**Background**

Contract growers want to spread seed, feed and fertiliser on wet, steep or planted ground that a tractor can't enter. They need an electric agricultural quadcopter with a granule spreader. A crew of two carries it to the field, fills it, flies it, and changes its battery between flights.

**Goals**

- Carry 20 kg of granules with a bulk density of 0.9 kg/l.
- Spread 4 mm granules at 0.2 kg/s or more, with the flow adjustable and closable from the remote control.
- Hover fully loaded for at least 7 minutes on one battery.
- Withstand and deliver a peak thrust of 230 N at each rotor.
- Fold for transport by hand, without tools and without loose parts.
- Let one person change the battery without tools.
- Let the crew rinse the granule container, and take the spreader off for washing with ordinary hand tools.

**Constraints**

- Size in flight, over the turning propellers: at most 2.6 m wide and 2.2 m long.
- Filling opening: at most 700 mm above the ground.
- Take-off mass: at most 55 kg.
- A level landing at 1.5 m/s, fully loaded, must not damage the airframe. Landing gear may be a replaceable part.
- Battery: the growers' existing pack, 51.8 V, 22 Ah and 7.2 kg. Its body is 200 mm wide, 126 mm long and 250 mm high. An upright rib, 48 mm wide and 6 mm proud, runs down each side under a shoulder. Its contacts face down from an overhang at one end.
- Environment: rain, washing water, and fertiliser dust that corrodes steel.
- Volume: 2,000 aircraft a year.
- Cost: at most 2,500 euros in parts and assembly, without the battery.

## Design

**What the load asks of four rotors**

I estimate the empty aircraft at 25.7 kg with its battery, so it takes off at 45.7 kg. In a hover each rotor lifts 45.7 × 9.81 / 4 = 112 N. At the 230 N peak the four give 920 N, about twice the weight.

Propeller size decides the flying time. I choose 924 mm, with rotor centres 1,414 mm apart across and 1,066 mm along. Neighbouring tips clear by 142 mm, and the aircraft measures 2,338 by 1,990 mm. I expect a loaded hover to draw 130 A; 80% of 22 Ah then lasts 8.1 minutes. Propellers of 700 mm would make a smaller machine, but induced power rises as 924/700, which leaves about 6 minutes.

**A tall hopper and a low mouth**

Twenty kilograms at 0.9 kg/l fill 22 litres. The hopper is 486 mm tall with its funnel. Hung wholly below the frame, it would lift the rails' undersides from 405 mm to over 620 mm, on legs some 220 mm longer. I let it down between two rails instead, where its shoulders rest on rubber buffers. Its rim is 624 mm above the ground.

The hopper's axis is 73 mm ahead of the rotor centre and the battery's is 126 mm behind it. Filling moves the centre of mass by about 40 mm, from an estimated 20 mm behind the rotors' centre to 20 mm ahead.

**A frame of two castings and two sawn tubes**

Each rail is 6061 box, 30 × 50 × 4 mm, sawn, drilled and milled to size inside both ends. A die-cast A380 beam plugs into the rails at each end. Milled carbon plates would be lighter, but machine time on every plate works against the cost aim. The two castings differ only in two bosses for the battery socket. Their open troughs carry cables and drain through the floor.

The arm forks are separate 6061 forgings, milled where they fit. Four M6 screws and two dowels hold each one, so a damaged fork doesn't scrap a beam.

**Arms that pass each other**

Arms 616 mm long can't fold straight down from a height of 430 mm. Folded level, front and rear arms would lie in the same place beside the body. I roll each fold axis 22° about its arm. After 120° the front arms point back and down, the rear arms forward and up, and their axes pass 148 mm apart in height. Polyurethane clips hold the tubes.

The arm is a bought carbon tube, 40 mm outside and 36 mm inside. Where it leaves its socket the moment is 230 N × 0.508 m = 117 N m. On 2,160 mm³ that makes 54 MPa.

Because of the roll, thrust tries to fold the rear arms. The lock sits 39 mm from the hinge and takes 230 × 0.616 × sin 22° / 0.039 = 1.4 kN. A sprung stainless bolt fills a hole in the arm's root. A finger presses it to free the arm.

**Motor and blades**

Direct-drive outrunners avoid a gearbox. At 100 rpm/V a motor gives 0.095 N m per ampere, so the 9.5 N m peak takes 100 A; its controller allows 120 A. Hover torque is about 9.5 × 112/230 = 4.6 N m, under the 5.5 N m rating. The lift goes into the lower of two 6001 bearings, and a wave spring preloads the pair.

The blades are moulded in PA6-GF30 and swing back for transport. I estimate a blade's pull at 3.6 kN at full throttle. A milled aluminium bush with a tang leads it past the narrow neck. On the renewable sleeve it makes 3,600 / (8 × 12) = 38 MPa. Two rotors turn each way to hold the heading, so blades and bushes come in two hands.

**Metering and throwing granules**

An acetal gate with two 25 mm wide windows turns under a stainless outlet plate. The servo's 1 N m becomes 2.3 N m through 36 and 84 teeth, before losses; 90° of gate needs 210° of its 270° travel. An agitator sweeps 5 mm above the plate, so that granules keep moving.

Below, a moulded 268 mm impeller throws them. At 0.24 kg/s and 1,100 rpm, vane tips at 131 mm need 0.24 × 0.131² × 115 = 0.47 N m. Agitator and seals add an estimated 0.19 N m. The motor is rated at 0.7 N m, which leaves little over, and the air that the disc pumps isn't counted. The torque must be measured at full flow, and a stronger motor chosen if it passes the rating.

**Legs meant to give first**

I take 4 g for the landing, which isn't shown yet: even with the rotors still carrying the weight, springy legs need 1.5² / (4 × 9.81) = 0.057 m of travel for it, and the disc has 40 mm. With the centre of mass forward, a front leg carries about 530 N. The foot stands 130 mm behind the knee, so the 22 × 2.5 mm tube sees 530 × 130 / 673 = 102 MPa. The 6061-T4 temper has a guaranteed yield of only 110 MPa, so drag on the ground can already bend the tube. This temper bends cold without later heat treatment, and a harder landing is meant to spend itself in a replaceable skid.

**Processes at 2,000 a year**

- Covers, trays and lid are injection moulded in coloured ASA, so they need no paint. Clamps, guides and spreader housings are moulded in PA6-GF30. Their main walls have draft.
- The hopper is rotationally moulded HDPE. Injection moulding would need two halves and a joint.
- Leg and arm sockets are forged, then milled at their fits. One shape of each serves all four corners.
- Motor mounts are cut from an extruded profile. Sheet-metal pieces are cut by laser.
- Exposed fasteners are stainless, and structural aluminium is anodised or painted.

Stators, magnet rings, controllers, arm tubes, bearings, servo, gear motor, receivers and regulators are bought.

**Current and cables**

The rotors' current runs through two copper bars, not through the circuit board. Each arm's two power leads and signal lead lie inside the tube. At the fold they wind on a moulded shoe, at a radius of about three lead diameters; slack in the tube supplies the length. The flight controller and the distribution board sit in gasketed bays at nose and tail.

Whoever fills the hopper stands within reach of the propellers, which a slip at the remote control could start. The flight controller therefore keeps rotors and disc off after every power-up and every disarming, until someone holds a sealed button on the left of the nose for a second. That is done last, after filling. Whoever presses the button reaches in beside the front left propeller, so rotors and disc stay off for ten seconds more, which gives time to step back. Once the rotors turn it ignores the button, so neither a touch nor a broken lead can cut them in flight.

**Assembly and washing**

The frame goes together first, then forks, complete arms, legs, trays and wiring. The hopper is lowered in and the spreader comes up from below. Propellers, lid and battery are last. For washing, one screw frees the disc; three more screws and two plugs free the spreader. The hopper is rinsed in place.

**Check against the brief**

- Payload: the structure is sized for 20 kg. I estimate 26 litres; to be tested by filling.
- Flow of 0.2 kg/s: sized for 0.24 kg/s; to be tested, as is setting and shutting the gate from the remote control.
- Hover of 7 minutes: 8.1 minutes calculated; to be tested.
- Thrust of 230 N: to be tested on a stand.
- Size: met, 2,338 × 1,990 mm against 2,600 × 2,200 mm.
- Filling height: met, 624 mm at the rim and 629 mm over the lid, against 700 mm.
- Take-off mass: 45.7 kg estimated; to be weighed, as the parts may add up to 49 kg. A hover would then last about 7.3 minutes, and a front leg's 570 N would bring its tube to the guaranteed yield.
- Folding: met by hand, without tools and without loose parts, as bolts and blades stay on, but in a fixed order; standing up in any order is missed. The blades swing back before the arms fold. Front arms fold first and open last, or the aircraft can tip forward with its battery out. The two rear arms carry 5 kg forward by 0.8 m, which brings the centre of mass some 200 to 240 mm ahead of the rotors' centre, and the front feet end at 174 mm. In the right order, battery out, it comes about 195 mm behind, and the rear feet end at 198 mm: too close to trust on estimates. Before release the skids' feet must be set further apart lengthwise, so that it stays up in any order, with its battery in or out. That shortens the lever at each knee, so the landing sums must be redone and the tube resized to keep the legs giving first. The model doesn't have these skids yet.
- Battery change: met. One hand frees the catch and the other lifts.
- Rinsing and removal: met, with hex keys.
- Landing: not shown, and to be tested. I estimate 130 MPa in the beams with drag, against a yield of 160 MPa. Skid tube well above its guaranteed strength may not bend before the beams do. The load must first be worked out from the skids' real travel, skids and disc clearance redrawn to suit, and an upper limit set on the tube's yield.
- Rain and fertiliser: to be tested.
- Cost: not costed; parts and assembly must be priced against the 2,500 euros before release. Sawn rails, shared shapes, moulded colour and the extruded mount serve it.

Other weak spots: the disc is only 40 mm off the ground, the spreading width is unproven, and only pulling the battery isolates the power completely. The button on the nose protects whoever fills the hopper only through the flight controller, and this lock is still to be tested.

design.py (build123d, millimetres) builds the pieces and their assembly, and ends with product, the parts list, where each made piece names the folder of its shop programs. Part 1 of 4:

FILE: design.py
"""Agricultural quadcopter with a granule spreader. x: the aircraft's left, -y: the nose, z: up."""

import functools
import math
from collections import namedtuple

from build123d import *


DRAFT, PIN_DRAFT, FORGE_DRAFT = 1, 0.6, 2  # of moulded and cast walls, of ribs and bosses, and of forgings
SHUT_OFF, INSIDE_R = 3.5, 0.8  # the lean of faces on which a mould's halves shut, and the radius where a moulding's floor meets its walls

# Airframe
ROTOR_X, ROTOR_Y, ARM_Z = 707, 533, 430
SPLAY = 32  # arms, from the cross axis
ARM_LENGTH = 616  # fold to rotor axis
ROLL = 22  # of each fold about its arm: front arms fold downward, rear arms upward
FOLD = 120
TUBE_D, TUBE_BORE = 40, 36
PEAK_THRUST = 230  # N a rotor
CORNERS = [(1, -1), (-1, -1), (1, 1), (-1, 1)]
ARMS = ["front left", "front right", "rear left", "rear right"]
PROP_ANGLES = [62.5, -58, -61, 63]
RAIL_IN, RAIL_W, RAIL_H, RAIL_WALL, RAIL_END = 130, 30, 50, 4, 165
RAIL_OUT, RAIL_X = RAIL_IN + RAIL_W, RAIL_IN + RAIL_W / 2
FRAME_LOW, FRAME_TOP = ARM_Z - RAIL_H / 2, ARM_Z + RAIL_H / 2
BEAM_IN, BEAM_OUT, BEAM_EAR, BEAM_WALL = 205, 240, 258, 3.5
BEAM_FLOOR, BEAM_SEAT, LEG_BOSS, RIB_X = 3.5, 8, 11, 28  # the floor, the wall under a fork, the bosses over a leg, and the ribs
SEAT_RIB = -38  # across a fork's seat, where a rib ties it to the outer wall
GROMMET_D, FEED_GROMMET_D, GROMMET_Z, GROMMET_XS = 18, 14, 428, (50, 72)
DRAIN_D, DRAINS, MIDDLE_DRAIN = 8, [(65, 222), (140, 185), (106, 242)], 229  # twice a granule's size
SPIGOT_END, SPIGOT_PLAY, SPIGOT_LEAD, SPIGOT_SCREWS = 132, 0.1, 1.5, (141, 156)
SEAT_WALL, SEAT_END = 3.7, SPIGOT_END - 1  # the rails' bores are sized where the spigots go in
SPIGOT_STEP = SEAT_WALL + SPIGOT_PLAY
WAY_D, WAY_Y, SPIGOT_WAY = 18, -7, (7.7, 14)  # cable bore through forks and sockets, and half of the way through a spigot
TRAY_TABS, TAB_HALF, TAB_LOW = [(RIB_X, 231), (112, 251)], 7, FRAME_TOP - 3
CLIP_Y, CLIP_OUT, CLIP_RISE, CLIP_T, CLIP_SCREWS = 74, 39.5, 48.5, 8, (14, 18)
CLIP_BASE, CLIP_HALF, CLIP_TIP, CLIP_BORE, CLIP_LIPS = (19, 24), 9, 59, (21, 24.5), (28.5, 72)  # half sizes of base, jaws and bore; the tips, and the heights of their lips
BULKHEAD_Y, BULKHEAD_T, BULKHEAD_FLANGE, BULKHEAD_SCREWS = 50.5, 2, 32, (74, 13)
BULKHEAD_HOLES, BULKHEAD_HOLE_D = range(-90, 91, 45), 26
BUFFER_X, BUFFER_YS = 143, (-118, 4)
KEEPER_Y, KEEPER_PITCH = -60, 50
DROP_Y = 30  # where the spreader's cable leaves the right rail

# Fold: X along the arm, Y toward the side it folds to, Z along the pin
ROOT, PIVOT_Y, PIN_D, PIN_THREAD, BUSH_D = 40, 10, 12, 8, 14
ROOT_BACK = PIVOT_Y - ROOT / 2
HINGE_WASHER = (8.4, 21, 4)  # DIN 7349, which bridges the pin's hole
COLLAR, COLLAR_R, COLLAR_AT, COLLAR_T, SLEEVE_D, SLEEVE_END = 56, 8, 57, 9, 45, 108
TUBE_START, TUBE_END = 60, 45.5  # from the pin, and past the rotor axis
CROSS_PIN_AT, CROSS_PIN_D, CROSS_PIN_HOLE = 88, 5, 5.05  # set in the tube's epoxy
SOCKET_CORE = (18, 34)  # where the lightening bore ends, and its diameter
STOCK = 1  # on forged faces that are machined
FORK_BACK, FORK_HALF, FORK_GAP, FORK_EARS, FORK_WALL = -24, 29, 21.1, (-13, 22), -22.5
BLOCK_PLAN, BLOCK_Z = [(-21, -68.5, 3), (26, -37.5, 3), (12, -15), (-8, -2)], (-24.7, 27)  # the block beside the root stands upright, though the fold is rolled
FORK_SCREWS = [(y, z) for y in (0, -14) for z in (-14, 14)]
FORK_DOWELS, DOWEL_D, DOWEL_L = (6, -33), 4, 16  # they set the rotor's tilt
TONGUE, TONGUE_T, TONGUE_SLOT = [(-9.3, -19), (-9.3, -41, 3), (0, -42), (22.5, -42, 2), (24.5, -39, 2), (13, -19)], 8, (9.2, -40.5)  # the slot's width, and the middle of its round end
LOCK_AT, LOCK_D, LOCK_L, LOCK_STEM, LOCK_SLOT = (2, -29), 10, 20, 5, 6  # the bolt in the tongue's keyhole
LOCK_SEAT, LOCK_TRAVEL, LOCK_BUTTON, LOCK_HOLLOW = 6, 10.5, 27.5, (6.5, 12)  # its shoulder, its stroke, its end, and the room for its spring
LOCK_PLUG, PLUG_TOP = (12, 10), LOCK_SEAT - LOCK_L - LOCK_TRAVEL  # a set screw seats the spring and stops the bolt
SPRING_FITTED, SPRING_D, SPRING_WIRE = LOCK_TRAVEL + LOCK_HOLLOW[1], 6.2, 0.6
DRUM_R, DRUM_HALF, DRUM_PLAY = 14.5, 7, 0.6  # the arm's leads wind on it as the arm folds
LEAD_D, SIGNAL_D, ANCHOR_L = 5.5, 3.5, 10
LEAD_Y, LEAD_Z = PIVOT_Y - DRUM_R - LEAD_D / 2, (LEAD_D + SIGNAL_D) / 2
WAVE_FROM, WAVE_STEP, WAVES, WAVE_HIGH = 130, 42, 8, 14.5  # the leads' slack in the tube

# Pod: origin where the arm's axis meets the rotor's, X outward
MOUNT_FROM, MOUNT_TO, MOUNT_TOP, MOUNT_D, MOUNT_WING = -47, 47, 28, 47, 34
LUG_HALF, LUG_LOW, SLIT, CLAMP_Z, CLAMP_XS = 7, -33, 3, -28, (-32, -4, 24)
LUG_XS = (-39, 31)
CLOCK_X = -43  # a screw through mount and tube keeps the rotor upright
WINDOW_XS, WINDOW = (-20, 20), (14, 22)
MOTOR_SCREWS = [(x, y) for x in (-17, 17) for y in (-28, 28)]
BASE_D, BASE_TOP, STEM_D, STEM_TOP = 78, 36, 34, 68
BEARING = (12, 28, 8)  # 6001
BEARING_ZS, SPACER, SHAFT_SEAT = (37, 60), (12.2, 16), 16
PRELOAD, BASE_BORE = (22.5, 27.5, 0.3, 2), 22  # the wave spring under the upper bearing: bore, outside, strip, fitted height
STATOR_D, STATOR_Z = 90, (46, 66)
BELL_D, BELL_BORE, BELL_LOW, VENT_LOW, VENT_TOP, BELL_TOP = 102, 97, 41, 71, 75.5, 79
VENTS, VENT_W = 18, 12
CAP_LOW = 69.5  # underside of the bell's hub
HUB_PCD, HUB_SPIGOT, HUB_TOP, STRAP_T, STRAP_BAR, STRAP_SEAT = 30, 20, 93, 4, (17, 2), 13.5
HUB_SCREWS = [(x * HUB_PCD / 8 ** 0.5, y * HUB_PCD / 8 ** 0.5) for x in (-1, 1) for y in (-1, 1)]
HUB_RECESS = (27, 5)
BLADE_PIVOT, BLADE_BOSS, BLADE_BOSS_H = 41, 28, 13.2
SHOULDER_D, SHOULDER_L, SHOULDER_SINK, SHOULDER_THREAD = 8, 25, 4, 8.5
BLADE_BUSH_D, BUSH_CLOCK = 17, (6.75, 1.5, 3)  # and the place, diameter and depth of the hole that clocks it in the mould
BLADE_SLEEVE = (10, 12)  # outside and length of the plain bearing in the bush, which bears 38 MPa at full throttle and is renewed
TANG = [(-10, -9, 8.8), (2, -9, 8), (10, -7, 15), (20, -10, 10), (27, -10, 8), (35, -6.5, 2), (37, -1, 4), (35, 4, 3), (25, 9, 10), (-10, 9, 8.8)]  # the bush's tang
TANG_Z, TANG_STEP, TANG_WING = (0.7, 2.4), (17, -0.4), (-5, -3.5, 1)  # past the step its trailing side drops with the blade's pitch: edges of the drop, top of the wing
GATE_PAD = (5, 5)  # the gate's width and depth, on the root's back
TANG_KEYS, TANG_KEY_D = (13, 22, 29), 3  # holes that the nylon fills
WASHER_D, WASHER_T, WAVE_T = 18, 1.5, 0.5  # the stack leaves 0.8 +-0.2 under the strap for the wave washer
STRAP_LOW = HUB_TOP - SHOULDER_SINK + SHOULDER_L - STRAP_T
BLADE_Z = HUB_TOP + WASHER_T + BLADE_BOSS_H / 2
BLADE_SWING, BLADE_STOW = (-134, 155), 90
# radius, leading and trailing edge across, their heights, thickness
BLADE_ROWS = [(45, 13, -13, 0, 0, 12.4), (65, 15, -18, 2, -2, 9), (92, 18, -33, 6, -8, 5.6), (125, 21, -48, 7, -16, 5),
              (200, 20, -44, 5.5, -13.5, 4.5), (300, 17, -33, 3.5, -7.5, 3.8), (400, 14, -20, 2, -4, 2.8), (462, 11, -13, 1, -2, 2)]
ESC_X, ESC_HALF, ESC_Z, ESC_SEAM = (-143, -50), 20, (24, 48), 31
PHASE_BAY, PHASE_FLOOR, PHASE_X, PHASE_YS, PHASE_D = -78, 33, -61, (-10, 0, 10), 4.5  # the motor's leads end on screw terminals under the controller's cover
PHASE_Z, PHASE_SCREWS = PHASE_FLOOR + 2.5, [(-73, -14.5), (-73, 14.5)]
SADDLE_RINGS, SADDLE_RING_W, ESC_SCREW_Z, ESC_WAY = (-128, -88), 11, 29, -108
SADDLE_GAP, SADDLE_EAR, SADDLE_LUG = 0.6, ESC_HALF + 3.2, 5  # half the gap between the two halves, and the faces of their ears and lugs
LAMP_SCREW = (14, 22)
LAMP_BOARD_D, LAMP_BOARD_T, LAMP_BOARD_X, LAMP_BOARD_SCREW, LAMP_LEAD = 35, 1.6, 37, 10.5, 7
SEAL_CORD, SEAL_GAP, SEAL_GROOVE = 2, 1.6, 2.7  # O-rings

# Covers
SEAM, GASKET_T, GASKET_FREE, WALL, TRAY_LOW = 456, 2, 3, 2.5, 400
COVER_LOW = SEAM + GASKET_T
GASKET_W, RIB_TIP = 3, 1.6
LEG_WAYS, LEG_WAY_D = [(112, -272), (-112, -272), (112, 272)], 8
BREATHERS = [(-54, -332), (0, 301)]
TRAY_BACK = [(103, BEAM_EAR + 2), (89, BEAM_OUT)]  # clear of the beam's ears
NOSE_PLAN = [(71, -379), (120, -332), (137, -285), (161, -267)]
NOSE_BACK = [(161, -172), (130, -172), (87, -217)]
NOSE_KEEL = [(66, -356), (108, -321), (137, -285), (161, -267)]
NOSE_CHINE, NOSE_LEDGE = 434, 469
# y, the hump's half width and foot, the step's x, top and foot
NOSE_ROWS = [(-388, 72, 487, 98, 480, 471), (-364, 75, 491, 103, 480, 471), (-333, 79, 496, 109, 481, 472), (-278, 85, 505, 120, 483, 474), (-217, 93, 515, 132, 485, 476), (-168, 98, 518, 142, 487, 478)]
# The top rises from the seam in one sweep. Its curve's poles: y, height in the middle and at the sides, slope
NOSE_SWEEP, NOSE_SIDE, NOSE_FLANK = [(-379.2, 450, 450, 90), (-378.2, 474, 538, 90), (-377, 492, 519, 55), (-360, 504, 502, 15), (-280, 526, 530, 5), (-160, 531, 536, 0)], 100, 11
NOSE_SCREWS = [(92, -338), (132, -274)]
TAIL_PLAN = [(150, 267), (141, 284), (126, 334)]
TAIL_KEEL = [(150, 267), (137, 284), (120, 330)]
TAIL_TIERS = [(470, [(150, 195), *TAIL_PLAN]), (487, [(110, 195), (112, 265), (111, 285), (106, 316)])]
TAIL_HUMP = [(472, [(113, 195), (130, 264, 110), (114, 326, 6)]), (508, [(90, 195), (113, 266, 110), (106, 308, 6)])]
TAIL_FRONT, TAIL_STEP = [(202.5, 440), (203, 470), (213, 515)], (124, 222, 470)  # the front face, and the wings' lower front ends
TAIL_NOTCH = [(COVER_LOW, [(65, 195), (54, BEAM_OUT)]), (510, [(67, 195), (54, 246)])]
TAIL_SCREWS = [(128, 273), (110, 317)]
CAMERA_FACE, CAMERA_BACK, CAMERA_Z, HEADLAMP_X = -386, -353, 409, 33
CAMERA_PLAN = [(33, 391), (55, 411), (55, 417), (31, 440)]
CAMERA_SCREWS, CAMERA_WALL = (18, 429), 3  # through the wall behind the housing
CAMERA_SLITS, SLIT_W = [((16.5, 406), (16.5, 413)), ((18, 399.5), (27, 395.5))], 2
POST_AT, POST_SEAT, POST_TOP, POST_FLOOR = (123, -247), 476, 526, 5
STUB_Z, STATUS_Z = 444, 451.5
SWITCH_D, SWITCH_L = 8, 12  # the ground switch's thread
PILOT_AT, PILOT_SCREWS, PILOT_Z = (0, -302), (40, 18), 418  # flight controller
UNIT_X, UNIT_Y = 80, -288  # receivers
REGULATOR_X, REGULATOR_Y = 27, -258
BOARD_AT, BOARD_SIZE, BOARD_T = (0, 301, 410), (204, 50), 2
BOARD_SCREWS = [(x, y) for x in (-97, -30, 30, 97) for y in (-20, 20)]
BAR_W, BAR_T, BAR_SHIFT, BAR_LIFT, BAR_YS = 14, 3, 8.5, 6, {1: -18, -1: 3.5}  # the plus and the minus bar on the board
BAR_HOLES = [0, *[s * x for s in (1, -1) for x in GROMMET_XS]]
TERMINALS, TERMINAL_H = [(x + pole * BAR_SHIFT, y) for pole, y in BAR_YS.items() for x in BAR_HOLES], 8
ARM_LUG, FEED_LUG = (10, 1, 6, 17), (13, 2, 10, 23)  # palm, its thickness, barrel, reach
HEADER_Y, OUTLETS = 18, {"flight": -43, "service": -61, "spreader": -79}  # 51.8 V
HEADERS, POLES, POLE_PITCH = {"loom": 44, "tail lamp": 62, "beacon": 80}, {"loom": 4, "tail lamp": 2, "beacon": 5}, 2.5  # 12 V, JST XA; no plug fits another's header
BAY_Y = BEAM_OUT + 25  # where the leads bend between the beam and the board

# Hopper, battery and spreader
PAYLOAD = 20  # kg
HOPPER_Y, HOPPER_WALL, HOPPER_R, HOPPER_TOP, SHOULDER_Z = -73, 3, 7, 623.5, 475
SHOULDER_PLAN = [(86, -214), (161, -135), (161, 20), (138, 48)]
BELLY_PLAN, BELLY_FRONT, BELLY_CHIN = [(84, -208), (126, -152), (126, 48)], -202.5, (212.5, 30)  # and the height and radius of the blend into the funnel
BELLY_DENT = [(2.5, [(28, 324), (48, 350), (48, 380)]), (-1, [(42, 314), (66, 345), (66, 392)])]  # depth and half outline
NECK, NECK_R, MOUTH = (226, 212), 24, (186, 172)
OUTLET_D, OUTLET_BORE, OUTLET_GAP = 112, 84, 0.4  # the bore, and the heads of the rivet nuts round it
FUNNEL_BACK = [(HOPPER_Y + 42, 148), (60, 212)]
LID_T, LID_SEAL, LID_SEAL_FREE, LID_EAR, LID_SKIRT, LID_ROOM = 2.5, 2.6, 4, 36, 7, 2
LID_SPRING, LID_SPRING_Z, LID_PLAY = (84, 2.6), (-14, -4.2), 0.4  # span and thickness of a spring, its edges, and its play in the routed mouth
LID_BARB, LID_BARB_W = 1.6, 12  # on a 45 degree ramp: 17 N press it aside, with a strain of 0.7%, and 25 N lift it free
BATTERY_Y, BATTERY, BATTERY_Z, GUIDE_TOP, GUIDE_T, GUIDE_SCREWS = 126, (200, 126), (253, 503), 468, 4, (16, 14)
SOCKET_Y, CONTACT_X, CATCH_BARB = 219, 9, 3.1
SOCKET_BASE, SOCKET_HEAD, SOCKET_FLOAT = 7, (22, 12, 24), 1.5  # the base's height; the head's half sizes and top, and its float each way
PILOT_PIN = (17, 6, 25)  # place, diameter and height of the socket's two guide pins, which are in before the blades touch
HANDLE_Y, HANDLE_BAR, HANDLE_WELL = -4, (20, 10), (52, 40, 22)  # the well's half sizes and depth leave 34 under the bar
GUIDE_FLARE, PACK_TAPER, LEAD_IN, GUIDE_PLAY, PACK_RIB = 4, 3, 30, 0.4, 24  # the pack finds its guides from 7 aside
HOUSING_LOW, HOUSING_TOP, PLATE_T = 60, 136, 1.5
HOPPER_LOW = HOUSING_TOP + PLATE_T + OUTLET_GAP
OUTLET_R, OUTLET_ANGLES = 47.5, (0, 120, 240)  # three screws hold the spreader to the hopper
BOX_TOP, BOX_SCREWS, SPLIT_Z = HOUSING_TOP - 10, [(-93.7, -28.4), (-76, 39.4)], 104  # the mould's cores meet at SPLIT_Z
# The box's plan at its floor and at its rim, from the drum round its front to its back
BOX_FLOOR = [(-45, 0), (-45.4, -14), (-55, -17), (-69, -30), (-96.3, -30), (-97, 0), (-96.6, 17), (-83.6, 30), (-45.7, 30)]
BOX_RIM = [(-43.4, 0), (-43.9, -23), (-46, -28), (-50, -32), (-97.3, -32), (-98, 0), (-97.5, 23), (-77.5, 43), (-44.3, 43)]
GATE_Z, GATE_T, GATE_TEETH, PINION_TEETH, GATE_WINDOW = HOUSING_TOP - 5.3, 5, 84, 36, (13, 38, 80)  # module 1; the windows are six granules wide
GEAR_FLOOR = GATE_Z - 0.5  # of the box's lid, under the gears
SERVO_X, SERVO_EAR_Z, SERVO_EAR_T, SERVO_TOP = -(GATE_TEETH + PINION_TEETH) / 2, BOX_TOP - 10, 2.5, BOX_TOP
SERVO_SCREWS = [(SERVO_X + x, y) for x in (-5, 5) for y in (-14, 34)]
DRIVE_D, DRIVE_Z, DRIVE_SCREWS_R = 63, (66, 100), 20
GEARBOX_D, GEARBOX_TOP, GEARBOX_SCREWS_R, GEARBOX_SEAT = 36, 120, 14, 123.4
GATE_PIVOT, AGITATOR_Z = 21, HOUSING_TOP + PLATE_T + 5
DUCT_END, DUCT_HALF, POD_PLAY = -19.5, 3.5, 0.5  # the trough for the motor's leads, and the motor's play in its pod
EYE_R, SKIRT_LOW, FLARE_Z = 65, 55, 108  # the drum flares from FLARE_Z down, and dips into the disc's eye
AGITATOR_R, AGITATOR_T, AGITATOR_HUB, AGITATOR_FINGER, AGITATOR_HEX = 39, 12, 18, (9, 5), 7  # reach, thickness, hub, a finger's root and tip, and the flats of the shaft's end
LIP_SEAL, CAP_SEAL_Z = (8, 16, 5), 63
PLUG_Z, SENSOR_PLUG_Z, DRIVER, DRIVER_AT = 106, 80, (12, 30, 52), (-82, -8)
DISC_D, DISC_LOW, DISC_T, VANES = 268, 40, 2.4, 6
SHROUD = [(DISC_D / 2, 48.6), (EYE_R, 54.6)]  # its underside

# Landing gear
LEG_D, LEG_WALL, BRACE_D, FOOT_D, FOOT_L = 22, 2.5, 14, 36, 20
FOOT_RIB = (11, 5)  # along the top of each foot
LEG_BEND = 50  # as tight as aluminium tube goes
LEG_X, LEG_Y, TEE_Z = 146, 229, 237
SKID_Y, FOOT_X, FOOT_Y = 12, 199, 176  # the skid's runner is centred on SKID_Y
LEG = [(LEG_X, LEG_Y, 393), (LEG_X, LEG_Y, 311), (184, 299, 120)]  # top, bend, knee
RUNNER = [(FOOT_X, 242, FOOT_D / 2), (FOOT_X, 130, FOOT_D / 2), (190, 78, 75)]
LEG_SOCKET, LEG_BAND, LEG_SOCKET_H, LEG_DRAFT = [(22, 22, 21), (-15, 30, 8), (-39.5, 6, 7)], 12, 40, 10  # half its outline, the upright band at its top, its height and its taper
LEG_SCREWS, LEG_SCREW_SEAT = [(-11, -17.5), (-11, 17.5), (-29, 0)], 30
LEG_STEP, LEG_BOLT_Z, LEG_SEAT = (-4, -4), 378, 15  # the top is cut back under the fork
TEE_SCREWS, BRACE_BOLT, TEE_SEAT, HEAD_SEAT = [(17.5, -10), (17.5, 16)], 36, 9.3, 6.4
WHIP_UP, LAMP_UP, LEG_CLAMP_SCREW = 31, 48, 15.5  # along the leg from the tee
WHIP_X, LAMP_BACK, HALF_GAP = 19, 14.5, 0.4

X, Y, Z = Vector(1, 0, 0), Vector(0, 1, 0), Vector(0, 0, 1)
CUT, COMMON = Mode.SUBTRACT, Mode.INTERSECT
PITCH = {3: 0.5, 4: 0.7, 5: 0.8, 6: 1, 8: 1.25, 12: 1.75}
Hole = namedtuple("Hole", "at way d depth kind", defaults=["drill"])  # kind: drill, through, flat, ream, ream blind, tap, tap through


def sin(a):
    return math.sin(math.radians(a))


def cos(a):
    return math.cos(math.radians(a))


def tan(a):
    return math.tan(math.radians(a))


def both(half):
    """A whole outline from its +x half."""
    return [*half, *[(-p[0], *p[1:]) for p in reversed(half)]]


def pairs(points):
    return [(s * x, y) for x, y in points for s in (1, -1)]


def grown(points, grow):
    """A polygon's corners, and the radii that some of them have, with every side moved outward by so much."""
    c = [Vector(*p[:2]) for p in points]
    sides = list(zip(c, c[1:] + c[:1]))
    ways, out = [(b - a).normalized() for a, b in sides], grow * math.copysign(1, sum(a.cross(b).Z for a, b in sides))
    return [(*tuple(at + (a + b).cross(Z) * (out / (1 + a.dot(b))))[:2], *[r + out * math.copysign(1, a.cross(b).Z) for r in p[2:]]) for p, at, a, b in zip(points, c, ways[-1:] + ways, ways)]


def outline(points, r=0, grow=0):
    """A polygon, grown by so much; a third number rounds that corner, r rounds all."""
    points = grown(points, grow) if grow else points
    with BuildSketch() as s:
        Polygon(*[p[:2] for p in points], align=None)
        for p in points:
            if len(p) > 2:
                fillet(s.vertices().sort_by_distance((*p[:2], 0))[0], p[2])
        if r:
            fillet(s.vertices(), r)
    return s.sketch


def slab(points, low, high, plane=Plane.XY, mode=Mode.ADD, r=0, grow=0):
    return extrude(plane.offset(low) * outline(points, r, grow), high - low, dir=plane.z_dir, mode=mode)


def square(xs, ys):
    return [(xs[0], ys[0]), (xs[1], ys[0]), (xs[1], ys[1]), (xs[0], ys[1])]


def block(xs, ys, zs, mode=Mode.ADD, r=0):
    return slab(square(xs, ys), *zs, mode=mode, r=r)


def drafted(points, start, end, plane=Plane.XY, mode=Mode.ADD, r=0, grow=0, angle=DRAFT):
    """A slab that has this outline at its start, and narrows toward its end; with a negative angle it widens."""
    less = abs(end - start) * tan(angle)
    return loft([plane.offset(start) * outline(points, r, grow), plane.offset(end) * outline(points, r and r - less, grow - less)], ruled=True, mode=mode)


def parted(points, half, plane=Plane.XY, mode=Mode.ADD, r=0, angle=DRAFT):
    """A slab that is drafted both ways from its middle."""
    less = half * tan(angle)
    return loft([plane.offset(s * half) * outline(points, r and r - less * abs(s), -less * abs(s)) for s in (-1, 0, 1)], ruled=True, mode=mode)


def rod(at, way, d, length, mode=Mode.ADD):
    add(Solid.make_cylinder(d / 2, length, Plane(at, z_dir=way)), mode=mode)


def cone(at, way, d, length, mode=Mode.ADD, angle=PIN_DRAFT):
    """A drafted rod, with this diameter at its start."""
    add(Solid.make_cone(d / 2, d / 2 - length * tan(angle), length, Plane(at, z_dir=way)), mode=mode)


def turned(profile, at=(0, 0, 0), way=Z, mode=Mode.ADD):
    """Revolves a profile of (radius, length along the axis)."""
    plane = Plane(at, z_dir=way)
    revolve(plane * (Plane.XZ * outline(profile)), Axis(at, way), mode=mode)


def tiers(rings, mode=Mode.ADD, grow=0, plane=Plane.XY):
    """A faceted body through (height, outline) rings."""
    return loft([plane.offset(z) * outline(points, grow=grow) for z, points in rings], ruled=True, mode=mode)


def coved(room, toward):
    """The room in a moulded shell, rounded along the edges of its floor, which lies this way."""
    return room.fillet(INSIDE_R, room.faces().sort_by(Axis((0, 0, 0), toward))[-1].edges())


def drill(holes):
    """Cuts holes; threads are plain, the drill runs out under blind threads and fits, and reamed mouths are chamfered."""
    tools = []
    for h in holes:
        r, plane = h.d / 2, Plane(h.at, z_dir=h.way)
        mouth = [(r + 0.3, 0), (r, 0.3)] if h.kind.startswith("ream") else [(r, 0)]
        end = [(r - PITCH[h.d] / 2, h.depth + k * PITCH[h.d]) for k in (0, 3)] if h.kind == "tap" else [(r, h.depth + 2)] * (h.kind == "ream blind")
        profile = [(0, 0), *mouth, (r, h.depth), *end, (0, end[-1][1] if end else h.depth)]
        tools.append(Solid.revolve(Face(Wire.make_polygon([on(plane, a, 0, b) for a, b in profile])), 360, Axis(h.at, h.way)))
    add(tools, mode=CUT)


def facing(at, way):
    return Plane(at, z_dir=way).location


def fold_plane(sx, sy):
    along = Vector(sx * cos(SPLAY), sy * sin(SPLAY), 0)
    inward = Vector(sx * sin(SPLAY), -sy * cos(SPLAY), 0) * cos(ROLL) + Z * (sy * sin(ROLL))
    return Plane(Vector(sx * ROTOR_X, sy * ROTOR_Y, ARM_Z) - along * ARM_LENGTH, x_dir=along, z_dir=along.cross(inward))


def pod_plane(sx, sy):
    return Plane((sx * ROTOR_X, sy * ROTOR_Y, ARM_Z), x_dir=fold_plane(sx, sy).x_dir, z_dir=Z)


def socket_plane(sx, sy):
    """Where a leg's axis meets the beam's underside; X along the arm."""
    return Plane((sx * LEG_X, sy * LEG_Y, FRAME_LOW), x_dir=fold_plane(sx, sy).x_dir, z_dir=Z)


def on(plane, x, y, z):
    return plane.from_local_coords((x, y, z))


def rounded_path(corners, radius):
    """(point, direction) at both ends of a path and at the ends of each of its bends."""
    c = [Vector(p) for p in corners]
    ways = [(b - a).normalized() for a, b in zip(c, c[1:])]
    path = [(c[0], ways[0])]
    for p, a, b in zip(c[1:], ways, ways[1:]):
        reach = radius * math.tan(math.radians(a.get_angle(b)) / 2)
        path += [(p - a * reach, a), (p + b * reach, b)]
    return [*path, (c[-1], ways[-1])]


# ---------------------------------------------------------------- frame


def fork_face(across, behind=0):
    """Plan of a point on the rear left fork's seat."""
    along = ARM_LENGTH - FORK_BACK + behind
    return ROTOR_X - along * cos(SPLAY) + across * sin(SPLAY), ROTOR_Y - along * sin(SPLAY) - across * cos(SPLAY)


def grommet_holes(sy):
    """x and diameter of the holes where cables pass a beam's outer wall and the tray behind it"""
    return [(x, GROMMET_D) for x in BAR_HOLES[1:]] + [(s * BAR_SHIFT, FEED_GROMMET_D) for s in (1, -1)] * (sy > 0)


def beam_holes(sy):
    holes = [Hole((0, sy * MIDDLE_DRAIN, FRAME_LOW - 3), Z, DRAIN_D, BEAM_FLOOR + 4, "through")]
    for sx in (1, -1):
        fold = fold_plane(sx, sy)
        holes += [Hole(on(fold, FORK_BACK, y, z), -fold.x_dir, 6, BEAM_SEAT + 1.5, "tap through") for y, z in FORK_SCREWS]
        holes += [Hole(on(fold, FORK_BACK, y, 0), -fold.x_dir, DOWEL_D, 2 * BEAM_SEAT, "ream") for y in FORK_DOWELS]
        holes += [Hole(on(fold, FORK_BACK, WAY_Y, 0), -fold.x_dir, WAY_D, BEAM_SEAT + 2, "through")]
        half = RAIL_H / 2 - SPIGOT_STEP
        holes += [Hole((sx * RAIL_X, sy * y, ARM_Z + s * half), Z * -s, 5, half - SPIGOT_WAY[1] + 1, "tap through") for y in SPIGOT_SCREWS for s in (1, -1)]
        holes += [Hole((sx * x, sy * y, TAB_LOW), -Z, 4, 9, "tap") for x, y in TRAY_TABS]
        holes += [Hole(on(socket_plane(sx, sy), x, y, 0), Z, 5, LEG_BOSS, "tap") for x, y in LEG_SCREWS]
        holes += [Hole((sx * x, sy * y, FRAME_LOW), Z, DRAIN_D, BEAM_FLOOR + 1, "through") for x, y in DRAINS]
        if sy > 0:
            holes += [Hole((sx * RIB_X, SOCKET_Y - 3, FRAME_TOP), -Z, 4, 9, "tap")]
            tips = [(sx * (RAIL_IN + SPIGOT_STEP), BATTERY_Y + GUIDE_SCREWS[0], ARM_Z + s * GUIDE_SCREWS[1]) for s in (1, -1)]
            holes += [Hole(at, X * sx, 5, 1) for at in tips]  # room for the tips of the battery guides' screws
    return holes + [Hole((x, sy * (BEAM_OUT + 1), GROMMET_Z), Y * -sy, d, BEAM_WALL + 3, "through") for x, d in grommet_holes(sy)]


def spigot_section(sx):
    """In x and z."""
    w, h = RAIL_W / 2 - SPIGOT_STEP, RAIL_H / 2 - SPIGOT_STEP
    return square((sx * RAIL_X - w, sx * RAIL_X + w), (ARM_Z - h, ARM_Z + h))


def spigot_core(sx, sy):
    """The cables' way through a spigot."""
    w, h = SPIGOT_WAY
    with BuildPart() as p:
        drafted(square((sx * RAIL_X - w, sx * RAIL_X + w), (ARM_Z - h, ARM_Z + h)), -sy * (SPIGOT_END - 2), -sy * (RAIL_END + 9), Plane.XZ, r=3)
    return p.part


def beam_body(sy, inset=0):
    a, b = RAIL_IN + 2, RAIL_OUT - 2
    plan = [(94, BEAM_IN, 10), (a, 171, 6), (a, RAIL_END - 1.5), (b, RAIL_END - 1.5), (b, 175, 6), fork_face(10, -1.4), fork_face(-75, -1.4), (105, BEAM_EAR, 4), (90.5, BEAM_OUT, 3)]
    with BuildPart() as p:
        drafted(both([(x, sy * y, *r) for x, y, *r in plan]), FRAME_TOP, FRAME_LOW + inset, grow=-inset)
    return p.part


def tab_seats(sy):
    """The notches that a tray's tabs lie in."""
    with BuildPart() as p:
        for (x, y), end in zip(pairs(TRAY_TABS), [BEAM_OUT] * 2 + [BEAM_EAR] * 2):
            drafted(square((x - TAB_HALF - 0.5, x + TAB_HALF + 0.5), (sy * (y - 6), sy * (end + 1))), TAB_LOW, FRAME_TOP, angle=-2)
    return p.part


def leg_pilots(sy):
    """The holes for a leg's screws are cast, and drilled to size."""
    with BuildPart() as p:
        for sx in (1, -1):
            for x, y in LEG_SCREWS:
                cone(on(socket_plane(sx, sy), x, y, 0), Z, 3.8, LEG_BOSS + 2, angle=DRAFT)
    return p.part


def beam_casting(sy):
    """A trough across the aircraft, with a ribbed seat for a fork and a spigot for a rail at each end"""
    inner, outer, rib, floor = BEAM_IN + BEAM_WALL, BEAM_OUT - BEAM_WALL, BEAM_WALL / 2, FRAME_LOW + BEAM_FLOOR
    seat = [(*fork_face(across, BEAM_SEAT - 0.8), r) for across, r in ((6, 4), (SEAT_RIB, 2.5))]
    corner = [(RIB_X + rib, inner, 3), (95.5, inner, 6), (136, 172.5, 3), (136, 169, 2), (152.5, 169, 3), (152.5, 175.5, 6), *seat, (91, outer, 20), (RIB_X + rib, outer, 3)]
    ear = [(*p, 2.5) for p in (fork_face(SEAT_RIB - 2, 4), fork_face(-71, 4), (106.5, BEAM_EAR - BEAM_WALL), (94, 239))]
    with BuildPart() as bosses:
        for x, y in pairs(TRAY_TABS + [(RIB_X, SOCKET_Y - 3)] * (sy > 0)):
            cone((x, sy * y, FRAME_TOP), -Z, 8, RAIL_H - 1, angle=-DRAFT)
        for sx in (1, -1):
            for x, y in LEG_SCREWS:
                cone(on(socket_plane(sx, sy), x, y, LEG_BOSS + 5), -Z, 9, LEG_BOSS + 4, angle=-2)
    with BuildPart() as p:
        add(beam_body(sy))
        drafted(both([(RIB_X - rib, sy * inner), (RIB_X - rib, sy * outer)]), FRAME_TOP, floor, mode=CUT, r=3)
        for sx in (1, -1):
            for pocket in (corner, ear):
                drafted([(sx * x, sy * y, r) for x, y, r in pocket], FRAME_TOP, floor, mode=CUT)
            drafted(spigot_section(sx), -sy * (SPIGOT_END - 0.6), -sy * RAIL_END, Plane.XZ, r=2, grow=0.4, angle=-PIN_DRAFT)
            add(spigot_core(sx, sy), mode=CUT)
        add(bosses.part)
        add([tab_seats(sy), leg_pilots(sy)], mode=CUT)
    return p.part


def beam(sy):
    with BuildPart() as p:
        add(beam_casting(sy))
        for sx in (1, -1):
            slab([(sx * x, sy * y) for x, y in (fork_face(15), fork_face(-82), fork_face(-82, -5), fork_face(15, -5))], FRAME_LOW, FRAME_TOP, mode=CUT)
            with BuildPart(mode=CUT):
                block((sx * (RAIL_IN - 3), sx * (RAIL_OUT + 3)), (sy * (SPIGOT_END - 2), sy * RAIL_END), (FRAME_LOW, FRAME_TOP))
                rings = ((SPIGOT_END, SPIGOT_LEAD), (SPIGOT_END + SPIGOT_LEAD, 0), (RAIL_END, 0))
                loft([Plane.XZ.offset(-sy * y) * outline(spigot_section(sx), 2.5 - less, -less) for y, less in rings], ruled=True, mode=CUT)
        drill(beam_holes(sy))
    return p.part


def make_front_beam():
    return beam(-1)


def make_rear_beam():
    return beam(1)


def rail_holes(sx):
    t = RAIL_WALL
    holes = [Hole((sx * RAIL_X, s * y, z), Z * w, 5.5, t, "through") for y in SPIGOT_SCREWS for s in (1, -1) for z, w in ((FRAME_TOP, -1), (FRAME_LOW, 1))]
    holes += [Hole((sx * RAIL_OUT, s * CLIP_Y + a * CLIP_SCREWS[0], ARM_Z + b * CLIP_SCREWS[1]), X * -sx, 4, t, "tap through") for s in (1, -1) for a, b in CORNERS]
    holes += [Hole((sx * RAIL_IN, BATTERY_Y + a * GUIDE_SCREWS[0], ARM_Z + b * GUIDE_SCREWS[1]), X * sx, 4, t, "tap through") for a, b in CORNERS]
    holes += [Hole((sx * RAIL_IN, BULKHEAD_SCREWS[0], ARM_Z + s * BULKHEAD_SCREWS[1]), X * sx, 4, t, "tap through") for s in (1, -1)]
    holes += [Hole((sx * BUFFER_X, y, FRAME_TOP), -Z, 4, t, "tap through") for y in BUFFER_YS]
    holes += [Hole((sx * RAIL_X, KEEPER_Y + s * KEEPER_PITCH / 2, FRAME_LOW), Z, 4, t, "tap through") for s in (1, -1)]
    return holes + [Hole((-RAIL_X, DROP_Y, FRAME_LOW), Z, 12, t, "through")] * (sx < 0)


def rail(sx):
    with BuildPart() as p:
        with BuildSketch(Plane.XZ), Locations((sx * RAIL_X, ARM_Z)):
            RectangleRounded(RAIL_W, RAIL_H, 2)
            Rectangle(RAIL_W - 2 * RAIL_WALL, RAIL_H - 2 * RAIL_WALL, mode=CUT)
        extrude(amount=RAIL_END, both=True)
        for s in (1, -1):
            block((sx * (RAIL_IN + SEAT_WALL), sx * (RAIL_OUT - SEAT_WALL)), (s * SEAT_END, s * RAIL_END), (FRAME_LOW + SEAT_WALL, FRAME_TOP - SEAT_WALL), CUT)
        drill(rail_holes(sx))
    return p.part


def make_left_rail():
    return rail(1)


def make_right_rail():
    return rail(-1)


def make_bulkhead():
    """Between hopper and battery"""
    t, y, end = BULKHEAD_T, BULKHEAD_Y, BULKHEAD_Y + BULKHEAD_FLANGE
    with BuildPart() as p:
        slab(both([(RAIL_IN, y, 2 * t), (RAIL_IN, end), (RAIL_IN - t, end), (RAIL_IN - t, y + t, t)]), FRAME_LOW, FRAME_TOP)
        drill([Hole((sx * RAIL_IN, BULKHEAD_SCREWS[0], ARM_Z + s * BULKHEAD_SCREWS[1]), X * -sx, 4.5, t) for sx, s in CORNERS])
        drill([Hole((x, y, ARM_Z), Y, BULKHEAD_HOLE_D, t) for x in BULKHEAD_HOLES])
    return p.part


def make_keeper():
    """Reaches from under the rail into the hopper's groove"""
    with BuildPart() as p:
        block((-24, 10), (-35, 35), (0, 2), r=5)
        drill([Hole((0, s * KEEPER_PITCH / 2, 0), Z, 4.5, 2) for s in (1, -1)])
    return p.part


def clip_holes():
    return [Hole((0, a * CLIP_SCREWS[0], b * CLIP_SCREWS[1]), X, 4.5, CLIP_T + 0.5) for a, b in CORNERS]


def clip_pocket():
    """Cores the neck and the jaws out from the rail's side"""
    with BuildPart() as p:
        slab([(-30, -20), (8, -19, 2), (25, 1, 2), (39, 13, 2), (52, 18), (52, 20.5), (31, 21, 2), (21, 28, 2), (14, 42, 2), (14.5, 55, 2), (21, 67, 2), (30, 74.5), (30, 77), (-30, 78)], -5, 5, Plane.XZ)
        drafted(square((-4.8, 4.8), (-30, 90)), -30, 55, Plane.YZ, COMMON)
    return p.part


def make_stowing_clip():
    """Hard polyurethane: the folded arm's tube crosses it at a slant, and springs its lips apart on its way in."""
    (wide, high), (low, top), tip = CLIP_BASE, CLIP_LIPS, CLIP_TIP
    with BuildPart() as p:
        parted([(1, -23), (9, -23, 4), (17, -17, 12), (29, -1, 40), (43, 11, 30), (tip, 17, 2), (tip, 82, 2), (22, 81, 10), (11, 62, 30), (6, 23), (1, 23)], CLIP_HALF, Plane.XZ)
        for y in (-CLIP_HALF, 0, CLIP_HALF):
            with BuildSketch(Plane.XZ.offset(y)), Locations((CLIP_OUT, CLIP_RISE)):
                Ellipse(*[r + abs(y) * tan(DRAFT) for r in CLIP_BORE[::-1]], rotation=90)
        loft(ruled=True, mode=CUT)
        parted([(CLIP_OUT, low), (tip - 3, low), (tip + 1, low - 2), (tip + 1, top + 2), (tip - 3, top), (CLIP_OUT, top)], CLIP_HALF, Plane.XZ, CUT, angle=-DRAFT)
        parted(square((0, CLIP_T + 0.2), (-high, high)), wide, Plane.XZ, r=1.5, angle=PIN_DRAFT)
        add(clip_pocket(), mode=CUT)
        drill(clip_holes())
    return p.part


# ---------------------------------------------------------------- arm fold


def fork_holes(hand):
    """hand: 1 for the left forks, whose button points along +Z, and -1 for the right."""
    plug, long = LOCK_PLUG
    low, way = Vector(*LOCK_AT, hand * (PLUG_TOP - long)), Z * hand
    holes = [Hole((0, PIVOT_Y, FORK_HALF), -Z, PIN_D, 2 * FORK_HALF, "ream"), *[Hole((0, PIVOT_Y, s * (FORK_HALF + 3)), Z * -s, 25, 3, "flat") for s in (1, -1)]]
    holes += [Hole((ROOT_BACK, y, z), -X, d, depth, kind) for y, z in FORK_SCREWS for d, depth, kind in ((6.6, 14, "through"), (10.5, 6.5, "flat"))]
    holes += [Hole((FORK_BACK, y, 0), X, DOWEL_D + 0.05, 14, "ream") for y in FORK_DOWELS]
    holes += [Hole(low - way * 7, way, plug + 1, 7, "flat"), Hole(low, way, plug, long + 3, "tap")]
    holes += [Hole((*LOCK_AT, hand * 20), -way, LOCK_STEM + 3, 6, "flat"), Hole((*LOCK_AT, hand * 14), -way, LOCK_STEM + 0.1, 14 - LOCK_SEAT, "through")]
    return [*holes, Hole((ROOT_BACK, WAY_Y, 0), -X, WAY_D, 14, "through")]


def lock_bore(hand):
    start = PLUG_TOP - LOCK_PLUG[1]
    return Hole((*LOCK_AT, hand * start), Z * hand, LOCK_D, LOCK_SEAT - start, "flat")


def fork_stop():
    """The face that the folded root lies on: X of this plane runs along it, Z points out of it."""
    normal = Vector(sin(FOLD), -cos(FOLD), 0)
    return Plane(Vector(0, PIVOT_Y, 0) + normal * ROOT_BACK, x_dir=(cos(FOLD), sin(FOLD), 0), z_dir=normal)


def fork_pockets(hand):
    """In Y and Z, with their floors: the room for the root, the slot for its tongue, and the groove for the cable guide's drum"""
    edge, half, (width, end) = FORK_EARS[0] - 0.5, DRUM_HALF + DRUM_PLAY, TONGUE_SLOT
    root = [(FORK_WALL, -FORK_GAP, 4.2), (40, -FORK_GAP), (40, FORK_GAP), (edge, FORK_GAP), (edge, 40), (FORK_WALL, 40)]
    with BuildSketch() as slot:
        SlotCenterPoint((FORK_WALL, 0), (end, 0), width)
    return [(outline([(y, hand * z, *r) for y, z, *r in root]), ROOT_BACK), (slot.sketch, ROOT_BACK), (outline(square((WAY_Y - 4, 30), (-half, half)), 4.2), -DRUM_R - DRUM_PLAY)]


def fork_forging(hand):
    back, (low, top), gap, (a, b) = FORK_BACK - STOCK, BLOCK_Z, FORK_GAP - STOCK - 0.8, FORK_EARS
    upright, reach, floor = Plane((0, 0, 0), x_dir=X, z_dir=(0, -sin(ROLL), hand * cos(ROLL))), BLOCK_PLAN[1][0] + 1, ROOT_BACK + STOCK
    with BuildPart() as wedge:
        slab([(u, hand * v, *r) for u, v, *r in [(back, BLOCK_PLAN[0][1] - 0.5), *BLOCK_PLAN, (back, 0)]], low, top, upright)
        drafted(square((-90, 90), (low, top)), back, reach, Plane((0, 0, 0), x_dir=upright.z_dir.cross(X), z_dir=X), COMMON, angle=FORGE_DRAFT)
        drafted([(FORK_WALL + STOCK + 1.3, -hand * gap, 4), (40, -hand * gap), (40, hand * 50), (FORK_WALL + STOCK + 1.3, hand * 50)], floor, reach, Plane.YZ, CUT, angle=-FORGE_DRAFT)
    with BuildPart() as p:
        drafted(square((a, b + 1), (-FORK_HALF - 2, FORK_HALF + 2)), back, 13, Plane.YZ, r=4, angle=FORGE_DRAFT)
        slab([(back, a - 1), (9, a - 1, 6), (12.5, b + 1, 11), (back, b + 2)], -40, 40, mode=COMMON)
        drafted(square((-40, 40), (-gap, gap)), floor, reach, Plane.YZ, CUT, angle=-FORGE_DRAFT)
        add(wedge.part)
    return p.part


def fork(hand):
    stop = fork_stop()
    with BuildPart() as p:
        add(fork_forging(hand))
        block((FORK_BACK - 5, FORK_BACK), (-90, 40), (-60, 60), CUT)
        for pocket, floor in fork_pockets(hand):
            extrude(Plane.YZ.offset(floor) * pocket, 45, dir=X, mode=CUT)
        slab([(0, 0), (0, 40), tuple(on(stop, 40, 0, 0))[:2], (ROOT_BACK, PIVOT_Y + ROOT_BACK * tan((FOLD - 90) / 2))], -FORK_GAP, FORK_GAP, mode=CUT)
        drill([*fork_holes(hand), lock_bore(hand)])
    return p.part


def make_left_fork():
    return fork(1)


def make_right_fork():
    return fork(-1)


def socket_holes():
    pins = [Hole((0, PIVOT_Y, ROOT / 2), -Z, BUSH_D, ROOT, "ream"), Hole((*LOCK_AT, TONGUE_T / 2), -Z, LOCK_D, TONGUE_T, "ream"), Hole((CROSS_PIN_AT, 0, SLEEVE_D / 2), -Z, CROSS_PIN_HOLE, SLEEVE_D, "ream")]
    return [*pins, Hole((SOCKET_CORE[0], WAY_Y, 0), -X, WAY_D, SOCKET_CORE[0] - ROOT_BACK, "through")]


def keyhole_slot():
    """The way by which the pressed bolt's stem leaves the tongue, round the pin"""
    stem = Vector(*LOCK_AT) - Y * PIVOT_Y
    return Edge.make_three_point_arc(*[Y * PIVOT_Y + stem.rotate(Axis.Z, -a) for a in (0, 12, 24)])


def root_plan():
    """The root's machined end: its back, knuckle and stop face."""
    return [(ROOT_BACK, -ROOT / 2 - 4), (ROOT_BACK, ROOT / 2, -ROOT_BACK), (24, ROOT / 2)]


def socket_forging():
    h, c, more, end, bevel = ROOT / 2, COLLAR / 2, STOCK + 0.8, COLLAR_AT + 2, ROOT - 2.2
    side = [(-15, h + STOCK), (13, h + STOCK), (16, h), (end, h)]
    with BuildPart() as collar:
        parted(square((COLLAR_AT - 0.6, COLLAR_AT + COLLAR_T + 0.6), (-c - 0.4, c + 0.4)), c, r=2.5, angle=FORGE_DRAFT)
        slab(square((-c - 0.4, c + 0.4), (-c, c)), COLLAR_AT - 2, SLEEVE_END, Plane.YZ, COMMON, COLLAR_R)
    with BuildPart() as p:
        parted([(ROOT_BACK - more, -h, 2), (end, -h), (end, h), (23, h), (19, h + more), (ROOT_BACK - more, h + more, more - ROOT_BACK)], h + STOCK, angle=FORGE_DRAFT)
        slab([*side, *[(x, -z) for x, z in side[::-1]]], -30, 30, Plane.XZ, COMMON)
        slab([(bevel, 0), (0, bevel), (-bevel, 0), (0, -bevel)], -15, end, Plane.YZ, COMMON)
        parted(TONGUE, TONGUE_T / 2, angle=3)
        add(collar.part)
        rod(X * end, X, SLEEVE_D, SLEEVE_END + 3 * STOCK - end)
        parted(square((SLEEVE_END + 2 * STOCK, SLEEVE_END + 9), (-c, c)), c, mode=CUT, angle=-FORGE_DRAFT)
    return p.part


def make_arm_socket():
    h, seat, (start, core) = ROOT / 2, TUBE_D / 2 + 0.05, SOCKET_CORE  # the seat leaves a bond line
    with BuildPart() as p:
        add(socket_forging())
        slab([*root_plan(), (24, h + 10), (ROOT_BACK - 10, h + 10), (ROOT_BACK - 10, -h - 4)], -ROOT, ROOT, mode=CUT)
        for s in (1, -1):
            block((-20, 20), (-30, 30), sorted((s * h, s * ROOT)), CUT)
        turned([(0, start), (core / 2, start), (core / 2, TUBE_START), (seat, TUBE_START), (seat, SLEEVE_END - 0.5), (seat + 0.5, SLEEVE_END), (SLEEVE_D, SLEEVE_END), (SLEEVE_D, SLEEVE_END + 5), (0, SLEEVE_END + 5)], way=X, mode=CUT)
        with BuildSketch():
            SlotArc(keyhole_slot(), LOCK_SLOT)
        extrude(amount=TONGUE_T, both=True, mode=CUT)
        drill(socket_holes())
    return p.part


def lock_profile():
    """From the button to the open end; origin on the shoulder."""
    r, stem, top = LOCK_D / 2 - 0.02, LOCK_STEM / 2 - 0.02, LOCK_BUTTON - LOCK_SEAT
    return [(stem - 0.6, top), (stem, top - 0.6), (stem, 0), (r - 0.3, 0), (r, -0.3), (r, 0.3 - LOCK_L), (r - 0.3, -LOCK_L)]


def make_lock_bolt():
    """Its body fills the tongue's keyhole and takes 1.4 kN at full thrust. Pressed home by a finger, it leaves only its stem there, which passes the slot"""
    profile = lock_profile()
    with BuildPart() as p:
        turned([(0, profile[0][1]), *profile, (0, -LOCK_L)])
        rod((0, 0, -LOCK_L), Z, *LOCK_HOLLOW, CUT)
    return p.part

def lead_slot(grow):
    """The section of an arm's three leads, side by side along the pin, in Y and Z."""
    with BuildSketch() as s, Locations((LEAD_Y, 0)):
        SlotCenterToCenter(2 * LEAD_Z, LEAD_D + 2 * grow, rotation=90)
    return s.sketch


def make_cable_guide():
    """A shoe on the knuckle, on which the folded arm's leads lie at a radius of over three diameters; its heel reaches into the root's bore"""
    back = ROOT_BACK - 0.02
    with BuildPart() as p:
        parted([(back, -10), (back, PIVOT_Y), (0, PIVOT_Y), (-30 * sin(FOLD), PIVOT_Y - 30 * cos(FOLD)), (-30, -10)], DRUM_HALF, angle=PIN_DRAFT)
        for s in (1, -1):
            cone((0, PIVOT_Y, 0), Z * s, -2 * back + 0.1, DRUM_HALF, CUT, -PIN_DRAFT)
        turned([(0, back - 1), (WAY_D / 2 - 0.1, back - 1), (WAY_D / 2 - 0.1, -2.5), (0, -2)], (0, WAY_Y, 0), X)
        turned([(0, -DRUM_HALF), (DRUM_R - 0.2, -DRUM_HALF), (DRUM_R, 0), (DRUM_R - 0.2, DRUM_HALF), (0, DRUM_HALF)], (0, PIVOT_Y, 0), mode=COMMON)
    return p.part


def make_cable_anchor():
    """Grips the three leads in the fork's bore"""
    with BuildPart() as p:
        rod((0, WAY_Y, 0), X, WAY_D - 0.1, ANCHOR_L)
        extrude(Plane.YZ * lead_slot(0), ANCHOR_L, dir=X, mode=CUT)
    return p.part


def make_lock_spring():
    with BuildPart() as p:
        turned([(SPRING_D / 2 - SPRING_WIRE, 0), (SPRING_D / 2, 0), (SPRING_D / 2, SPRING_FITTED), (SPRING_D / 2 - SPRING_WIRE, SPRING_FITTED)])
    return p.part


def hinge_pin_profile():
    r, grip, thread, root, head = (PIN_D - 0.04) / 2, 2 * FORK_HALF - 0.2, PIN_THREAD / 2, PIN_THREAD / 2 - 0.8, 8.5
    return [(0, -grip - 13), (root, -grip - 13), (thread, -grip - 12.2), (thread, -grip - 2), (root, -grip - 2), (root, -grip), (r - 0.5, -grip), (r, -grip + 0.5), (r, 0), (head, 0), (head, 2.5), (head - 0.5, 3), (0, 3)]


def make_hinge_pin():
    """At full thrust the arm bends it with 150 MPa, in a hover with 75."""
    with BuildPart() as p:
        turned(hinge_pin_profile())
        block((-9, 9), (-1, 1), (1.5, 3), CUT)
    return p.part


def make_hinge_bush():
    bore, r = PIN_D / 2 + 0.01, BUSH_D / 2
    with BuildPart() as p:
        turned([(bore, 1), (r + 2, 1), (r + 2, 0), (r + 0.02, 0), (r + 0.02, -8.6), (r - 0.4, -9), (bore, -9)])
    return p.part


def arm_tube(roll):
    start = TUBE_START - ARM_LENGTH
    with BuildPart() as p:
        turned([(TUBE_BORE / 2, start), (TUBE_D / 2, start), (TUBE_D / 2, TUBE_END), (TUBE_BORE / 2, TUBE_END)], way=X)
        pin = Vector(0, -sin(roll), cos(roll))
        rod(X * (CROSS_PIN_AT - ARM_LENGTH) - pin * TUBE_D, pin, CROSS_PIN_HOLE, 2 * TUBE_D, CUT)
        rod((CLOCK_X, 0, 0), Z, 3.1, TUBE_D, CUT)
        block((ESC_WAY - 14, ESC_WAY + 14), (-10, 10), (0, TUBE_D), CUT, 7)
    return p.part


def make_left_arm_tube():
    return arm_tube(-ROLL)


def make_right_arm_tube():
    return arm_tube(ROLL)


# ---------------------------------------------------------------- pod


def mount_section():
    """The extruded profile: a ring with a lug, under a platform."""
    with BuildSketch() as s:
        Circle(MOUNT_D / 2)
        add(outline(both([(19, 0), (19, MOUNT_TOP - 5, 1.5), (MOUNT_WING, MOUNT_TOP - 5, 0.6), (MOUNT_WING, MOUNT_TOP, 0.6)])))
        add(outline(both([(LUG_HALF, LUG_LOW, 1.5), (LUG_HALF, 0)])))
        Circle(TUBE_D / 2 + 0.02, mode=CUT)
    return s.sketch


def mount_holes():
    holes = [Hole((x, y, MOUNT_TOP), -Z, 4.5, 5, "through") for x, y in MOTOR_SCREWS]
    holes += [h for x in CLAMP_XS for h in (Hole((x, LUG_HALF, CLAMP_Z), -Y, 4.5, LUG_HALF - SLIT / 2, "through"), Hole((x, -LUG_HALF, CLAMP_Z), Y, 4, LUG_HALF - SLIT / 2, "tap through"))]
    holes += [Hole((CLOCK_X, 0, MOUNT_TOP), -Z, 3, MOUNT_TOP - TUBE_D / 2 + 0.2, "tap through")]
    return holes + [Hole((MOUNT_TO, s * LAMP_SCREW[0], LAMP_SCREW[1]), -X, 3, 7, "tap") for s in (1, -1)]


def mount_trims():
    """The platform's corners, which are cut back under the motor."""
    return [[(x * 23, y * (MOUNT_WING + 1)), (x * 37, y * 21, 8), (x * 55, y * 21), (x * 55, y * (MOUNT_WING + 1))] for x, y in CORNERS]


def make_motor_mount():
    with BuildPart() as p:
        extrude(Plane.YZ.offset(MOUNT_FROM) * mount_section(), MOUNT_TO - MOUNT_FROM, dir=X)
        block((MOUNT_FROM, MOUNT_TO), (-SLIT / 2, SLIT / 2), (LUG_LOW, 0), CUT)
        for xs in zip((MOUNT_FROM, MOUNT_TO), LUG_XS):
            block(xs, (-LUG_HALF - 1, LUG_HALF + 1), (LUG_LOW, -MOUNT_D / 2), CUT)
        for trim in mount_trims():
            slab(trim, MOUNT_TOP - 7, MOUNT_TOP, mode=CUT)
        for x in WINDOW_XS:
            slab([(x + a * WINDOW[0] / 2, b * WINDOW[1] / 2) for a, b in ((-1, -1), (1, -1), (1, 1), (-1, 1))], -30, 30, Plane.XZ, CUT, 3.5)
        drill(mount_holes())
    return p.part


def base_profile():
    """Outside and inside of the motor's base, from below."""
    r, (low, high) = BEARING[1] / 2 - 0.005, BEARING_ZS  # the lower seat is M7, with retaining compound, and takes the lift
    slip, ledge = BEARING[1] / 2 + 0.01, high - PRELOAD[3]  # the upper ring slides in G7, greased, on its wave spring
    outside = [(BASE_D / 2 - 1.5, MOUNT_TOP), (BASE_D / 2, MOUNT_TOP + 1.5), (BASE_D / 2, BASE_TOP - 0.5), (BASE_D / 2 - 0.5, BASE_TOP), (19, BASE_TOP), (19, STATOR_Z[0]), (STEM_D / 2 - 0.02, STATOR_Z[0]), (STEM_D / 2 - 0.02, STEM_TOP - 0.5), (STEM_D / 2 - 0.52, STEM_TOP)]
    inside = [(r + 1.5, MOUNT_TOP), (r + 1, MOUNT_TOP + 0.5), (r + 1, low - 1), (r, low), (r, low + BEARING[2]), (BASE_BORE / 2, low + BEARING[2]), (BASE_BORE / 2, ledge), (slip, ledge), (slip, STEM_TOP - 0.5), (slip + 0.5, STEM_TOP)]
    return outside, inside


def base_holes():
    return [Hole((x, y, MOUNT_TOP), Z, 4, BASE_TOP - MOUNT_TOP, "tap through") for x, y in MOTOR_SCREWS] + [Hole((x, y, MOUNT_TOP), Z, 12, BASE_TOP - MOUNT_TOP, "through") for x, y in ((0, 28), (0, -28), (27, 10), (27, -10))]


def make_motor_base():
    outside, inside = base_profile()
    with BuildPart() as p:
        turned(outside + inside[::-1])
        drill(base_holes())
    return p.part


def make_stator():
    """Laminations on a webbed carrier, the coils' heads and the terminal block"""
    low, high = STATOR_Z
    with BuildPart() as p:
        turned([(STEM_D / 2, low), (20, low), (20, 54), (31, 54), (31, low), (STATOR_D / 2, low), (STATOR_D / 2, high), (31, high), (31, 58), (20, 58), (20, high), (STEM_D / 2, high)])
        with BuildSketch(Plane.XY.offset(low - 3.5)), PolarLocations(38, 24):
            RectangleRounded(10, 7.5, 2)
        extrude(amount=high - low + 7)
        block((-34, -28), (-13, 13), (BASE_TOP + 0.5, low + 1))
    return p.part


def make_magnet_ring():
    with BuildPart() as p:
        turned([(BELL_BORE / 2, BELL_LOW), (BELL_D / 2, BELL_LOW), (BELL_D / 2, VENT_LOW), (BELL_BORE / 2, VENT_LOW)])
        with BuildSketch(Plane.XY.offset(STATOR_Z[0])), PolarLocations(STATOR_D / 2 + 2.3, 28):
            Rectangle(3.4, 8.5)
        extrude(amount=STATOR_Z[1] - STATOR_Z[0])
    return p.part


def cap_profile():
    """The bell's cap from its bore outward: underside, then rim."""
    spigot = BELL_BORE / 2 - 0.02
    under = [(19, CAP_LOW), (19, VENT_TOP), (46, VENT_TOP), (46, 67.5)]
    rim = [(spigot - 0.4, 67.5), (spigot, 67.9), (spigot, VENT_LOW), (BELL_D / 2, VENT_LOW), (BELL_D / 2, BELL_TOP - 1), (BELL_D / 2 - 1, BELL_TOP)]
    return under, rim


def cap_holes():
    return [Hole((x, y, BELL_TOP), -Z, 4, BELL_TOP - CAP_LOW, "tap through") for x, y in HUB_SCREWS]


def make_bell_cap():
    under, rim = cap_profile()
    r = SHAFT_SEAT / 2
    with BuildPart() as p:
        turned([(r, CAP_LOW), *under, *rim, (r + 0.4, BELL_TOP), (r, BELL_TOP - 0.4)])
        with BuildSketch(Plane.XY.offset(67)), PolarLocations(48, VENTS):
            Rectangle(12, VENT_W)
        extrude(amount=VENT_TOP - 67, mode=CUT)
        drill(cap_holes())
    return p.part


def shaft_profile():
    r, low, head = BEARING[0] / 2, BEARING_ZS[0] + 0.3, HUB_SPIGOT / 2 - 0.02
    seat = SHAFT_SEAT / 2 + 0.02  # ground, and pressed into the cap
    return [(r - 0.5, low), (r, low + 0.5), (r, STEM_TOP), (seat - 0.4, STEM_TOP), (seat, STEM_TOP + 0.4), (seat, BELL_TOP), (head, BELL_TOP), (head, BELL_TOP + 2.5), (head - 0.5, BELL_TOP + 3)]


def make_motor_shaft():
    """Its head centres the propeller hub"""
    profile = shaft_profile()
    with BuildPart() as p:
        turned([(0, profile[0][1]), *profile, (0, profile[-1][1])])
        drill([Hole((0, 0, profile[0][1]), Z, 5, 12, "tap")])
    return p.part


def make_bearing_spacer():
    length = BEARING_ZS[1] - BEARING_ZS[0] - BEARING[2]
    with BuildPart() as p:
        a, b = SPACER[0] / 2, SPACER[1] / 2
        turned([(a, 0), (b - 0.3, 0), (b, 0.3), (b, length - 0.3), (b - 0.3, length), (a, length)])
    return p.part


def make_preload_spring():
    """Three waves, 3.2 high when free, and drawn 0.2 into the ring that they press"""
    bore, outside, strip, fitted = PRELOAD
    wave = lambda d: Edge.make_spline([Vector(d / 2 * cos(a), d / 2 * sin(a), (fitted + 0.2 - strip) * (1 - cos(3 * a)) / 2) for a in range(0, 360, 15)], periodic=True, parameters=list(range(25)))
    with BuildPart() as p:
        extrude(Face.make_surface_from_curves(wave(bore), wave(outside)), strip, dir=Z)
    return p.part
